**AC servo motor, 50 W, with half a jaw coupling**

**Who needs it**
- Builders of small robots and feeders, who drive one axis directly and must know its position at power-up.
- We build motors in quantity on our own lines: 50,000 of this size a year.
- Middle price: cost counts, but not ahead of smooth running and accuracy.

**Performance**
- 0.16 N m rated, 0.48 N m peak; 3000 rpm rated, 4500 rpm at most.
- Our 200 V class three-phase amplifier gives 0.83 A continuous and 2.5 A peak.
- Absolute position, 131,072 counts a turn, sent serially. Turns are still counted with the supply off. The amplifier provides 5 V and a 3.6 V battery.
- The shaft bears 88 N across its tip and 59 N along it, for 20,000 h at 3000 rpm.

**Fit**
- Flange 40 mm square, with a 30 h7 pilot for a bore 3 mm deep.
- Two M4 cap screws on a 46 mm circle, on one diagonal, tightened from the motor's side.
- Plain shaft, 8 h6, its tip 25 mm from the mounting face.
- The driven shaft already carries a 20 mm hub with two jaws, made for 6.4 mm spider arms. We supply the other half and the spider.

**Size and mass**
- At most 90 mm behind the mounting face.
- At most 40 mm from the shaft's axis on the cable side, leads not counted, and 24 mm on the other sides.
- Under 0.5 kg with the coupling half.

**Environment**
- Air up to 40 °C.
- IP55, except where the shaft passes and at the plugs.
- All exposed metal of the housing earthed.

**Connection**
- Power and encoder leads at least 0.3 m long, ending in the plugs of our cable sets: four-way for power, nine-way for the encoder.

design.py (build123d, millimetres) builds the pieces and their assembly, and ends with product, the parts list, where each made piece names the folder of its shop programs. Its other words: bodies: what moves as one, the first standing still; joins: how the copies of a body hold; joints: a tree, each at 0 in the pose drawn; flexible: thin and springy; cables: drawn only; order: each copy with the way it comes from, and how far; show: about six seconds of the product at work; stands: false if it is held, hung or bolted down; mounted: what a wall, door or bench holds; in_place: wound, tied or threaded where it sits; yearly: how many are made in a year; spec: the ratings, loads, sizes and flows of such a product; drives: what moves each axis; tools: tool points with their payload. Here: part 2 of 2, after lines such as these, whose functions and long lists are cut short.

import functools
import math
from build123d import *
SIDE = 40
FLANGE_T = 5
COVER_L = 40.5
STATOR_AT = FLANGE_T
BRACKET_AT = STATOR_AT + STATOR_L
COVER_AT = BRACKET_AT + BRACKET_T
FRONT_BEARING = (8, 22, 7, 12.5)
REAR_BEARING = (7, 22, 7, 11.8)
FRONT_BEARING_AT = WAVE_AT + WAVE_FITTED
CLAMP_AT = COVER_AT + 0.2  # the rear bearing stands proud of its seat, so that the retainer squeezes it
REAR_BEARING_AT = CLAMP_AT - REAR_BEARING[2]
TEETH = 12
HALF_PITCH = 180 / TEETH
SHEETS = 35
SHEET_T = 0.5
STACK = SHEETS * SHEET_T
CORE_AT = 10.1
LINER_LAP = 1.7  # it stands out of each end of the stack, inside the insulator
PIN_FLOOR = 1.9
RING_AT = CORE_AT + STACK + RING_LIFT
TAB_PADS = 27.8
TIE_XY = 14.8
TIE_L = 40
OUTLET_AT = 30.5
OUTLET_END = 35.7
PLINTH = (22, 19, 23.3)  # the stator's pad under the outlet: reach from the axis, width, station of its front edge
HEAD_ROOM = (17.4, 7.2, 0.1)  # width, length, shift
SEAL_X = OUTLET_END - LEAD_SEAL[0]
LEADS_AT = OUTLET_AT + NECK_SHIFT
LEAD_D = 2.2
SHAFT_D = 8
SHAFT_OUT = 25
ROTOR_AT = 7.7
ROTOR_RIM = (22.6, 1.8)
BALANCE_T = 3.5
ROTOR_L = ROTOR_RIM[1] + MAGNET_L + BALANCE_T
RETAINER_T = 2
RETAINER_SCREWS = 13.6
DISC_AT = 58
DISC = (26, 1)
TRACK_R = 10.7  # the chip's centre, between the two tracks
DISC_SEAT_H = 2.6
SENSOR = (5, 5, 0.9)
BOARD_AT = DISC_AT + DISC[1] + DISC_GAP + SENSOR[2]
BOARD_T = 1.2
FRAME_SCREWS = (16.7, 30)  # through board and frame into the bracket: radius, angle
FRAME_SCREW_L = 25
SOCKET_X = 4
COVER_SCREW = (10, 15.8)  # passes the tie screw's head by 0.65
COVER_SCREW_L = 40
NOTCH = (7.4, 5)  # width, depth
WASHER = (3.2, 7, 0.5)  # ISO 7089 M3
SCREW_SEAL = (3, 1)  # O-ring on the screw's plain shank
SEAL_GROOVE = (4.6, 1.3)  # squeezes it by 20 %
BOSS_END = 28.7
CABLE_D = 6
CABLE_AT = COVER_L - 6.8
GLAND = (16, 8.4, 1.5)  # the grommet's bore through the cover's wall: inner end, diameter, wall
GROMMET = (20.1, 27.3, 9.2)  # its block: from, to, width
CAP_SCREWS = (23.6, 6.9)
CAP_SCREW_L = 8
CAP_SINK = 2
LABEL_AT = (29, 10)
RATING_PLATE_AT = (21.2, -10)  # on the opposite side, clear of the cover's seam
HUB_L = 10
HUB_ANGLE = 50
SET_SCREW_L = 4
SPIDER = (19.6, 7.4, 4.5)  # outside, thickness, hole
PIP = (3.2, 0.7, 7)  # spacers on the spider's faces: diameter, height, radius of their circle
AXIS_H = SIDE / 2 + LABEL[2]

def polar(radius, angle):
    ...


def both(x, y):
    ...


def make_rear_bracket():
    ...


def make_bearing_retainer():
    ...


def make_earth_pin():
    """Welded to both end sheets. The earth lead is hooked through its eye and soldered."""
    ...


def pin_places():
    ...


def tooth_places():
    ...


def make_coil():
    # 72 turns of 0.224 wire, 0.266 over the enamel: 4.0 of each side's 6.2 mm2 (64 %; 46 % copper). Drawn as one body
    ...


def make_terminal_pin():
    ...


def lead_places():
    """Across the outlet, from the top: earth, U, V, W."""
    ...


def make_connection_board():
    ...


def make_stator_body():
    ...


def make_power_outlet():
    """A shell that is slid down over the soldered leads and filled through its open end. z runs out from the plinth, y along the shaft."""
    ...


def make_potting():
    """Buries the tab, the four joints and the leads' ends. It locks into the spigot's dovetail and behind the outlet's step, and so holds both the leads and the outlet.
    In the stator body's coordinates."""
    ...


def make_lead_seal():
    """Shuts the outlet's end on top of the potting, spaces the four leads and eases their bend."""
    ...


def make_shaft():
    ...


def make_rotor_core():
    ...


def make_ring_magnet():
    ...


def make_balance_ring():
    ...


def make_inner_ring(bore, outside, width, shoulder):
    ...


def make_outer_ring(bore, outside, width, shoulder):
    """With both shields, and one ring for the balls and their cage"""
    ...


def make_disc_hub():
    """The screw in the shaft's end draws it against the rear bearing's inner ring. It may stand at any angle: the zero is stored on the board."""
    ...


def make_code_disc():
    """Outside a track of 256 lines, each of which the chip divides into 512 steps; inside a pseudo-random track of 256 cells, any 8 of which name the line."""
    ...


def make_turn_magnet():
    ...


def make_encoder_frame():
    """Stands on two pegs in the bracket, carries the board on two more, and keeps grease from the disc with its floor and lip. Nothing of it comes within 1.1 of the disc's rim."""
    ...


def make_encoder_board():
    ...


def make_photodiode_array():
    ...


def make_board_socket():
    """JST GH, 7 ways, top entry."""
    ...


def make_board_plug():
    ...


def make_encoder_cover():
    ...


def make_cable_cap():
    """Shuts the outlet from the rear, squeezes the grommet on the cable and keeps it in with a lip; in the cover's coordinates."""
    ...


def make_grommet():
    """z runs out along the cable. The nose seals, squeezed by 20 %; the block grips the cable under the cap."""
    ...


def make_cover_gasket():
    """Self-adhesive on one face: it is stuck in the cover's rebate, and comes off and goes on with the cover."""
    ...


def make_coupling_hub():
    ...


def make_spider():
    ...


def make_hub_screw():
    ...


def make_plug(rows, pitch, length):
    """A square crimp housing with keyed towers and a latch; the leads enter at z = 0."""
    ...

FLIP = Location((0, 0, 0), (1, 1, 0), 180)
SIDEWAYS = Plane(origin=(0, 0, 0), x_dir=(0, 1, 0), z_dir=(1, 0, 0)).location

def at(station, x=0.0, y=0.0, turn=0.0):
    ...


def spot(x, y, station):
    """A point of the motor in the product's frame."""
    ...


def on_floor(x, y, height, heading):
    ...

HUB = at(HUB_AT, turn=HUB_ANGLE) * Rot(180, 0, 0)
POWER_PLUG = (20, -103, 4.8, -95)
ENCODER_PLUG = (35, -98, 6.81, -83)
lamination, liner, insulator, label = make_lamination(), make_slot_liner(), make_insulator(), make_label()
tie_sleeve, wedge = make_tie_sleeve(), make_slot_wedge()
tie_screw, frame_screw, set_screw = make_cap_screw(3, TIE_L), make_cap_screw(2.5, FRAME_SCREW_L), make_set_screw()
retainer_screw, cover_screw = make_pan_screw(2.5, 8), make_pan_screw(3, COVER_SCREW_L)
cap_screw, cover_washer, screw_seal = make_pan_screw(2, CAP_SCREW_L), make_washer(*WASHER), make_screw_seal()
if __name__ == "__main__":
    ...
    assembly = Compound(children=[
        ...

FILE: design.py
        at(FRONT_BEARING_AT) * make_outer_ring(*FRONT_BEARING),  # Front bearing outer ring-1
        at(FRONT_BEARING_AT) * make_inner_ring(*FRONT_BEARING),  # Front bearing inner ring-1
        *[at(CORE_AT + k * SHEET_T) * lamination for k in range(SHEETS)],  # Lamination
        *[at(STATOR_AT, *xy) * tie_sleeve for xy in both(TIE_XY, TIE_XY)],  # Tie sleeve
        at(CORE_AT) * make_earth_pin(),  # Earth pin-1
        *[at(CORE_AT - LINER_LAP, turn=2 * HALF_PITCH * k) * liner for k in range(TEETH)],  # Slot liner
        *[place * insulator for place in (at(CORE_AT) * FLIP, at(CORE_AT + STACK))],  # Insulator
        *[at(CORE_AT + STACK / 2) * tooth * make_coil() for tooth in tooth_places()],  # Coil
        *[at(CORE_AT - LINER_LAP, turn=2 * HALF_PITCH * k) * wedge for k in range(TEETH)],  # Slot wedge
        *[at(CORE_AT + STACK + PIN_FLOOR) * place * make_terminal_pin() for place in pin_places()],  # Terminal pin
        at(RING_AT) * make_connection_board(),  # Connection board-1
        at(STATOR_AT) * make_stator_body(),  # Stator body-1
        at(OUTLET_AT, PLINTH[0]) * SIDEWAYS * make_power_outlet(),  # Power outlet-1
        at(STATOR_AT) * make_potting(),  # Potting-1
        at(OUTLET_AT + HEAD_ROOM[2], SEAL_X) * SIDEWAYS * make_lead_seal(),  # Lead seal-1
        at(0) * make_shaft(),  # Shaft-1
        at(ROTOR_AT) * make_rotor_core(),  # Rotor core-1
        at(ROTOR_AT + ROTOR_RIM[1]) * make_ring_magnet(),  # Ring magnet-1
        at(ROTOR_AT + ROTOR_L - BALANCE_T) * make_balance_ring(),  # Balance ring-1
        at(BRACKET_AT) * make_rear_bracket(),  # Rear bracket-1
        at(REAR_BEARING_AT) * make_outer_ring(*REAR_BEARING),  # Rear bearing outer ring-1
        at(REAR_BEARING_AT) * make_inner_ring(*REAR_BEARING),  # Rear bearing inner ring-1
        at(CLAMP_AT) * make_bearing_retainer(),  # Bearing retainer-1
        *[at(CLAMP_AT + RETAINER_T, *xy) * retainer_screw for xy in both(RETAINER_SCREWS, 0)],  # Retainer screw
        *[at(COVER_AT, *xy) * tie_screw for xy in both(TIE_XY, TIE_XY)],  # Tie screw
        at(COVER_AT) * make_encoder_frame(),  # Encoder frame-1
        at(CLAMP_AT) * make_disc_hub(),  # Disc hub-1
        at(DISC_AT) * make_code_disc(),  # Code disc-1
        at(DISC_AT + DISC[1]) * make_turn_magnet(),  # Turn magnet-1
        at(DISC_AT + DISC_SEAT_H) * make_hub_screw(),  # Hub screw-1
        at(BOARD_AT - SENSOR[2], -TRACK_R) * make_photodiode_array(),  # Photodiode array-1
        at(BOARD_AT) * make_encoder_board(),  # Encoder board-1
        *[at(BOARD_AT + BOARD_T, *xy) * frame_screw for xy in both(*polar(*FRAME_SCREWS))],  # Frame screw
        at(BOARD_AT + BOARD_T, SOCKET_X) * make_board_socket(),  # Board socket-1
        at(BOARD_AT + BOARD_T + 1, SOCKET_X) * make_board_plug(),  # Board plug-1
        at(COVER_AT) * make_cover_gasket(),  # Cover gasket-1
        at(COVER_AT) * make_encoder_cover(),  # Encoder cover-1
        *[at(COVER_AT + COVER_L - NOTCH[1] - SEAL_GROOVE[1] / 2, *xy) * screw_seal for xy in both(*COVER_SCREW)],  # Screw seal
        *[at(COVER_AT + COVER_L - NOTCH[1], *xy) * cover_washer for xy in both(*COVER_SCREW)],  # Cover washer
        *[at(COVER_AT + COVER_L - NOTCH[1] + WASHER[2], *xy) * cover_screw for xy in both(*COVER_SCREW)],  # Cover screw
        at(COVER_AT + CABLE_AT, GROMMET[0]) * SIDEWAYS * make_grommet(),  # Grommet-1
        at(COVER_AT) * make_cable_cap(),  # Cable cap-1
        *[at(COVER_AT + COVER_L - CAP_SINK, CAP_SCREWS[0], side * CAP_SCREWS[1]) * cap_screw for side in (-1, 1)],  # Cap screw
        Pos(*LABEL_AT, AXIS_H + SIDE / 2) * label,  # Label-1
        Pos(*RATING_PLATE_AT, 0) * label,  # Label-2
        HUB * make_coupling_hub(),  # Coupling hub-1
        *[HUB * Rot(0, 0, angle) * Location((SHAFT_D / 2 + SET_SCREW_L, 0, HUB_L / 2), (0, 90, 0)) * set_screw for angle in (0, -90)],  # Set screw
        HUB * Pos(0, 0, HUB_L + PIP[1] + SPIDER[1] / 2) * Rot(0, 0, 45) * make_spider(),  # Spider-1
        on_floor(*POWER_PLUG) * make_plug(2, 4.2, 11.6),  # Power plug-1
        on_floor(*ENCODER_PLUG) * make_plug(3, 4.14, 32),  # Encoder plug-1
    ])


def copies(name, count):
    return [f"{name}-{k + 1}" for k in range(count)]


def made(folder, material, finish):
    return {"folder": folder, "material": material, "finish": finish}


def tapped(d, pitch, places, start, end):
    return [{"male": False, "d": d, "pitch": pitch, "from": [*xy, start], "to": [*xy, end]} for xy in places]


def inside(x, y, station, dx=0, dy=0, dz=0):
    """A cable's point and heading, given in the motor's coordinates."""
    return ["frame", spot(x, y, station), [dz, dx, dy]]


def lying(points, heights, side=0.0, up=0.0):
    run = []
    for k, (x, y) in enumerate(points):
        before, after = max(k - 1, 0), min(k + 1, len(points) - 1)
        way = (Vector(*points[after], heights[after]) - Vector(*points[before], heights[before])).normalized()
        place = Vector(x, y, heights[k] + up) + Vector(-way.Y, way.X).normalized() * side
        run.append(["frame", list(place), list(way)])
    return run


def into(plug, depth=0.0, side=0.0, up=0.0):
    x, y, height, heading = plug
    way = Vector(*polar(1, heading))
    return ["frame", list(Vector(x, y, height + up) + way * depth + Vector(-way.Y, way.X) * side), list(way)]


POWER_RUN = [(7.5, 73.5), (-8, 85), (-29, 95), (-56, 98), (-86, 90), (-110, 75), (-125, 53), (-131, 23), (-126, -8), (-107, -38), (-80, -51), (-54, -48.5),
             (-35, -44), (-18, -43), (-3, -46), (10.5, -53.5), (19, -65), (21.5, -80)]
POWER_HEIGHT = [15, 11, 7, 4] + [3.3] * 13 + [3.8]
ENCODER_RUN = [(70.5, 42), (62, 52), (51, 61.5), (35, 74), (17, 83), (-3, 90), (-28, 95), (-57, 95), (-88, 88), (-117, 74), (-134, 56), (-144, 32), (-144, -4), (-124, -48),
               (-94, -73), (-64, -77), (-35, -63), (-18, -54), (-3, -49.5), (10, -49.5), (21, -53.5), (28.5, -62), (32, -75)]
ENCODER_HEIGHT = [20, 20, 19.5, 19, 18, 17, 16, 15, 14, 13, 11.5, 8.5, 4] + [3] * 3 + [6, 8.5, 9.8, 9.9, 9.2, 8, 7.2]
LEAD_COLOURS = ["#7fb23a plastic", "#d02a2e plastic", "white plastic", "black plastic"]
LEAD_LAY = [(-1, 1), (1, 1), (-1, -1), (1, -1)]
LEAD_BOW = [(24.5, 58, 22), (20, 57, 18.5), (22.5, 58, 17.5), (22.5, 57, 14.5)]


def power_lead(k):
    y, (side, up), half = lead_places()[k], LEAD_LAY[k], LEAD_D / 2
    through = [*[inside(x, y, LEADS_AT, 1) for x in (TAB_PADS, SEAL_X, OUTLET_END + 1)], ["frame", list(LEAD_BOW[k]), [-0.7, 1, -0.2]]]
    return {"d": LEAD_D, "finish": LEAD_COLOURS[k], "through": through + lying(POWER_RUN, POWER_HEIGHT, side * half, up * half) + [into(POWER_PLUG, 0, side * 2.1, up * 2.1)]}


def encoder_core(k):
    y, (up, back) = 1.25 * (k - 3), polar(1.4, 180 - 30 * k)
    top = BOARD_AT + BOARD_T + 6.7
    return {"d": 0.9, "finish": ["red", "black", "orange", "blue", "white", "green", "grey"][k] + " plastic",
            "through": [inside(SOCKET_X, y, top, dz=1), inside(SOCKET_X + 4.5, 0.8 * y, COVER_AT + CABLE_AT, 1), inside(GLAND[0] - 1, up, COVER_AT + CABLE_AT + back - 0.7, 1)]}


REAR, FRONT, OUT, UP = [1, 0, 0], [-1, 0, 0], [0, 1, 0], [0, 0, 1]
LAMINATIONS, LINERS, COILS, PINS = copies("Lamination", SHEETS), copies("Slot liner", TEETH), copies("Coil", TEETH), copies("Terminal pin", 2 * TEETH)
SLEEVES, WEDGES = copies("Tie sleeve", 2), copies("Slot wedge", TEETH)
BLACK, STEEL, BRASS = "#141416 plastic", "steel", "brass"


def put(names, way=REAR, travel=60):
    return {"put": names if isinstance(names, list) else [names], "from": way, "travel": travel}


product = {
    "name": "AC servo motor 50 W, 40 mm flange, with absolute encoder and jaw coupling hub",
    "yearly": 50000,
    "pieces": {
        "Front flange": {**made("front_flange", "aluminium A380", "aluminium"), "threads": tapped(3, 0.5, both(TIE_XY, TIE_XY), 0, FLANGE_T)},
        "Rear bracket": made("rear_bracket", "aluminium A380", "#3a3b3d paint"),
        "Bearing retainer": made("bearing_retainer", "steel DC01", "zinc steel"),
        "Lamination": made("lamination", "electrical steel M400-50A", "steel"),
        "Tie sleeve": made("tie_sleeve", "mild steel S235", STEEL),
        "Earth pin": made("earth_pin", "cold-heading steel C10C", "tin"),
        "Insulator": made("insulator", "PPS-GF40", "#e6dfc8 plastic"),
        "Terminal pin": made("terminal_pin", "brass C260", "tin"),
        "Connection board": made("connection_board", "FR4", "green plastic"),
        "Stator body": made("stator_body", "bakelite", BLACK),
        "Power outlet": made("power_outlet", "PBT-GF30 V0", "#202022 plastic"),
        "Lead seal": made("lead_seal", "rubber NBR", "black rubber"),
        "Shaft": made("shaft", "steel C45", STEEL),
        "Rotor core": made("rotor_core", "free-cutting steel 11SMnPb30", STEEL),
        "Balance ring": made("balance_ring", "brass C360", BRASS),
        "Disc hub": made("disc_hub", "brass C360", BRASS),
        "Encoder frame": made("encoder_frame", "PPS-GF40", "#4a4036 plastic"),
        "Encoder board": made("encoder_board", "FR4", "green plastic"),
        "Encoder cover": made("encoder_cover", "PBT-GF30 V0", BLACK),
        "Cable cap": made("cable_cap", "PBT-GF30 V0", BLACK),
        "Cover gasket": made("cover_gasket", "rubber NBR", "black rubber"),
        "Grommet": made("grommet", "rubber NBR", "black rubber"),
        "Label": made("label", "PET", "white plastic"),
        "Coupling hub": made("coupling_hub", "aluminium 6061-T6", "aluminium"),
        "Spider": made("spider", "TPU", "#e8262c plastic"),
        "Coil": {"bought": "enamelled copper wire 0.224 mm, grade 2, class F, 72 turns wound on the tooth", "material": "copper", "finish": "copper", "grams": 1.4},
        "Slot liner": {"bought": "slot insulation, polyester film 0.125, class F, creased, cut 3.4 longer than the stack", "material": "PET", "finish": "white plastic", "grams": 0.07},
        "Slot wedge": {"bought": "slot wedge, aramid strip 3.3 x 0.76, class H, cut to the liner's length", "material": "aramid paper", "finish": "#e3d7b0 plastic", "grams": 0.06},
        "Potting": {"bought": "epoxy potting resin, two-part, class F, V0", "material": "epoxy resin", "finish": BLACK, "grams": 1.1},
        "Ring magnet": {"bought": "ring magnet NdFeB N40SH 23 x 19 x 19, 8 poles skewed by 15 degrees, nickel plated", "material": "NdFeB", "finish": "nickel", "grams": 18.7},
        "Turn magnet": {"bought": "ring magnet ferrite 14 x 10 x 1.5, 2 poles", "material": "ferrite", "finish": "dark grey plastic", "grams": 0.5},
        "Code disc": {"bought": "code disc 26 x 10 x 1, reflective, chrome on glass, 256 lines and a pseudo-random track", "material": "glass", "finish": "clear", "grams": 1.1},
        "Photodiode array": {"bought": "reflective absolute encoder chip of the iC-PZ2656 kind, QFN 5 x 5: differential photodiode array, regulated emitter, interpolator and SPI, 5 V 25 mA",
                             "finish": "black plastic", "grams": 0.07},
        "Board socket": {"bought": "socket JST BM07B-GHS, 7 ways, 50 V 1 A", "material": "PA6", "finish": "#efe8d5 plastic", "grams": 0.3},
        "Board plug": {"bought": "plug JST GHR-07V, 7 ways, 50 V 1 A", "material": "PA6", "finish": "white plastic", "grams": 0.2},
        "Power plug": {"bought": "plug Mini-Fit, 4 ways, 600 V 9 A, with its contacts", "finish": "#ece8dc plastic", "grams": 3},
        "Encoder plug": {"bought": "plug Mini-Universal Mate-N-Lok, 9 ways, 2 A, with its contacts and cable clamp", "finish": "black plastic", "grams": 11},
        "Front bearing inner ring": {"bought": "BEARING 608"},
        "Front bearing outer ring": {"bought": "BEARING 608"},
        "Rear bearing inner ring": {"bought": "BEARING 627"},
        "Rear bearing outer ring": {"bought": "BEARING 627"},
        "Wave washer": {"bought": "wave spring washer for a 22 bearing, 15.8 x 21.7 x 0.2, free height 1.8, 20 N", "material": "spring steel", "finish": "blackened steel", "grams": 0.27, "flexible": True},
        "Tie screw": {"bought": f"ISO4762 M3x{TIE_L}"},
        "Retainer screw": {"bought": "ISO7045 M2.5x8"},
        "Frame screw": {"bought": f"ISO4762 M2.5x{FRAME_SCREW_L}"},
        "Hub screw": {"bought": "ISO10642 M3x10"},
        "Cover screw": {"bought": f"pan head screw JIS B 1111 M3x{COVER_SCREW_L}, threaded for 25", "material": "steel", "finish": "nickel", "grams": 2.3,
                        "threads": [{"male": True, "d": 3, "pitch": 0.5, "from": [0, 0, 25 - COVER_SCREW_L], "to": [0, 0, -COVER_SCREW_L]}]},
        "Cover washer": {"bought": "ISO7089 M3"},
        "Screw seal": {"bought": f"ORING {SCREW_SEAL[0]}x{SCREW_SEAL[1]}"},
        "Cap screw": {"bought": f"pan head screw M2x{CAP_SCREW_L}, polyamide", "material": "PA6", "finish": BLACK, "grams": 0.05,
                      "threads": [{"male": True, "d": 2, "pitch": 0.4, "from": [0, 0, 0], "to": [0, 0, -CAP_SCREW_L]}]},
        "Set screw": {"bought": f"ISO4026 M3x{SET_SCREW_L}", "finish": "blackened steel"},
    },
    "bodies": {
        "frame": ["Front flange-1"],
        "rotor": ["Shaft-1", "Rotor core-1", "Ring magnet-1", "Balance ring-1", "Front bearing inner ring-1", "Rear bearing inner ring-1", "Disc hub-1", "Code disc-1",
                  "Turn magnet-1", "Hub screw-1", "Coupling hub-1", "Set screw-1", "Set screw-2", "Spider-1"],
    },
    "joins": [
        *[[a, b, "weld"] for a, b in zip(LAMINATIONS, LAMINATIONS[1:])],  # laser seams down the back of the stack
        *[[LAMINATIONS[k], part, "weld"] for k in (0, -1) for part in (*SLEEVES, "Earth pin-1")],  # by laser
        *[[coil, "Insulator-2", "linked"] for coil in COILS],
        *[[pin, "Insulator-2", "press"] for pin in PINS],  # on their knurls
        *[[pin, COILS[k // 2], "solder"] for k, pin in enumerate(PINS)],
        *[[pin, "Connection board-1", "solder"] for pin in PINS],
        *[["Stator body-1", part, "overmould"] for part in (*LAMINATIONS, *SLEEVES, *LINERS, *WEDGES, *COILS, *PINS, "Insulator-1", "Insulator-2", "Connection board-1", "Earth pin-1")],
        ["Power outlet-1", "Stator body-1", "glue"],
        *[["Potting-1", part, "glue"] for part in ("Stator body-1", "Power outlet-1", "Connection board-1", "Earth pin-1")],
        *[["Stator body-1", end, "glue"] for end in ("Front flange-1", "Rear bracket-1")],  # liquid gasket, printed clear of the sleeves' ends, which only seals; the tie screws hold
        *[[screw, "Front flange-1", "glue"] for screw in copies("Tie screw", 2)],  # thread locker, which also seals the tapped holes
        ["Lead seal-1", "Power outlet-1", "press"],
        ["Rotor core-1", "Shaft-1", "press"],
        ["Ring magnet-1", "Rotor core-1", "glue"],  # neutral-curing (addition) silicone adhesive, 200 % elongation or more, cured at 120 C in a centring jig before magnetising
        ["Balance ring-1", "Rotor core-1", "glue"],  # with the magnet, in the same cure
        ["Front bearing inner ring-1", "Shaft-1", "press"],
        ["Rear bearing inner ring-1", "Shaft-1", "press"],
        ["Hub screw-1", "Shaft-1", "glue"],  # thread locker
        ["Code disc-1", "Disc hub-1", "glue"],
        ["Turn magnet-1", "Disc hub-1", "glue"],
        ["Photodiode array-1", "Encoder board-1", "solder"],
        ["Board socket-1", "Encoder board-1", "solder"],
        ["Board plug-1", "Board socket-1", "press"],  # its contacts grip and a latch, not drawn, locks it
        ["Cover gasket-1", "Encoder cover-1", "glue"],
        *[[label, "Stator body-1", "glue"] for label in copies("Label", 2)],  # their ends also stick to the pieces next to it
        ["Spider-1", "Coupling hub-1", "press"],
    ],
    "joints": [{"name": "shaft", "type": "hinge", "on": "frame", "moves": "rotor", "at": spot(0, 0, 0), "axis": REAR}],
    # With magnets at 100 C and the iron's saturation, the air gap gives 0.178 N m at the rated 0.83 A and 0.511 at the peak 2.5 A; 4500 rpm at most, where the winding makes 58 V.
    "drives": [{"joint": "shaft", "by": ["Stator body-1", "Ring magnet-1"], "rated": 0.16, "peak": 0.48, "speed": 27000, "brake": False}],
    "tools": [{"on": "Shaft-1", "at": spot(0, 0, -SHAFT_OUT), "payload_kg": 9}],
    # Motor rail: three-phase from the amplifier (200 to 230 V AC supply), 0.83 A rated and 2.5 A peak, by the power plug and the U, V, W leads
    #   (0.75 mm2) to the connection board, which joins four coils in series for each phase, in star. The earth lead ends on the earth pin,
    #   which is welded in the core, as are the two tie sleeves on which flange and bracket are clamped.
    # Encoder rail: 5 V, 0.1 A from the amplifier, and 3.6 V, 20 uA from its battery, by the encoder plug and the shielded cable to the board's socket,
    #   with two RS-422 pairs for request and position; the battery feeds only
    #   the sleeping controller and the two turn sensors, through a regulator of their own.
    # There is no brake or fan. The mains breaker, the overload trip and the contactor that the stop button opens belong to the amplifier,
    #   which stands in a cabinet and is left out.
    "cables": [
        *[power_lead(k) for k in range(4)],
        {"d": 6.4, "finish": "black plastic", "through": lying(POWER_RUN, POWER_HEIGHT)},  # sleeve over the four leads
        {"d": CABLE_D, "finish": "black rubber", "through": [inside(GLAND[0] - 1, 0, COVER_AT + CABLE_AT, 1), inside(BOSS_END + 0.5, 0, COVER_AT + CABLE_AT, 1),
                                                              *lying(ENCODER_RUN, ENCODER_HEIGHT), into(ENCODER_PLUG)]},
        *[encoder_core(k) for k in range(7)],
    ],
    "order": [
        {"group": "stator", "steps": [
            {"put": [LAMINATIONS[0]]},
            *[put(sheet) for sheet in LAMINATIONS[1:]],
            put(SLEEVES), put("Earth pin-1"), put(LINERS), put("Insulator-1", FRONT), put("Insulator-2"), put(PINS),
            {"put": COILS, "in_place": "wound"},
            put(WEDGES), put("Connection board-1"),
            put("Stator body-1"),  # not slid on, but moulded round all that went before
            # The four leads are hooked into the tab and the earth pin and soldered while these stand free; their plug is crimped on last
            put("Power outlet-1", OUT), {"put": ["Potting-1"], "in_place": "poured"}, put("Lead seal-1", OUT)]},
        {"group": "rear end", "steps": [
            {"put": ["Rear bracket-1"]}, put(["Rear bearing inner ring-1", "Rear bearing outer ring-1"]), put("Bearing retainer-1"), put(copies("Retainer screw", 2))]},
        # Both bearings are pressed on by their inner rings, outside the stator; the rotor is then lowered into it between centres
        {"group": "rotor", "steps": [
            {"put": ["Shaft-1"]}, put("Rotor core-1"), put("Ring magnet-1"), put("Balance ring-1"),
            put(["Front bearing inner ring-1", "Front bearing outer ring-1"], FRONT), put("@rear end")]},
        # The disc's tracks are centred on the hub's bore to 0.01 under a microscope, before its glue is cured
        {"group": "disc", "steps": [{"put": ["Disc hub-1"]}, put("Code disc-1"), put("Turn magnet-1")]},
        {"group": "board", "steps": [{"put": ["Encoder board-1"]}, put("Board socket-1"), put("Photodiode array-1", FRONT)]},
        {"group": "cover", "steps": [{"put": ["Encoder cover-1"]}, put("Cover gasket-1", FRONT)]},
        # All steel machine screws and both set screws go in with thread locker
        {"put": ["Front flange-1"]},
        put("Wave washer-1"), put("@stator"), put("@rotor", travel=80), put(copies("Tie screw", 2)),
        put("Encoder frame-1"), put("@disc"), put("Hub screw-1"), put("@board"), put(copies("Frame screw", 2)), put("Board plug-1"),
        # On the test bench the board then learns, through its cable, the disc's remaining run-out and the magnets' angle (the rotor locked by direct current from U to V and W)
        # The cover hangs on the encoder cable, which slides in its grommet until the cap is screwed down
        put("@cover"), put(copies("Screw seal", 2)), put(copies("Cover washer", 2)), put(copies("Cover screw", 2)),
        put("Grommet-1", OUT, 20), put("Cable cap-1"), put(copies("Cap screw", 2)),
        put("Label-1", UP, 10), put("Label-2", [0, 0, -1], 10), put(["Power plug-1", "Encoder plug-1"], UP, 20),
        put("Coupling hub-1", FRONT, 30),
        *[put(f"Set screw-{k + 1}", [0, *polar(1, HUB_ANGLE + 90 * k)], 15) for k in range(2)],
        put("Spider-1", FRONT, 15),
    ],
    "show": [{"move": {"shaft": 90}, "seconds": 0.8}, {"move": {"shaft": 180}, "seconds": 0.8}, {"move": {"shaft": 1260}, "seconds": 2.4, "steady": True}, {"move": {"shaft": 0}, "seconds": 2}],
    "stands": False,
    "mounted": ["Front flange-1"],
    "spec": {
        "grams": 418,
        "volts": 200, "watts": 50,
        "ip": 55,
        "mates": [["Front flange-1", "PCD 46"]],
        "loads": [{"on": "Shaft-1", "newtons": 88, "way": [0, 0, -1], "at": spot(0, 0, -SHAFT_OUT)}, {"on": "Shaft-1", "newtons": 59, "way": REAR, "at": spot(0, 0, -SHAFT_OUT)},
                  {"joint": "shaft", "newton_metres": 0.48}],
    },
}
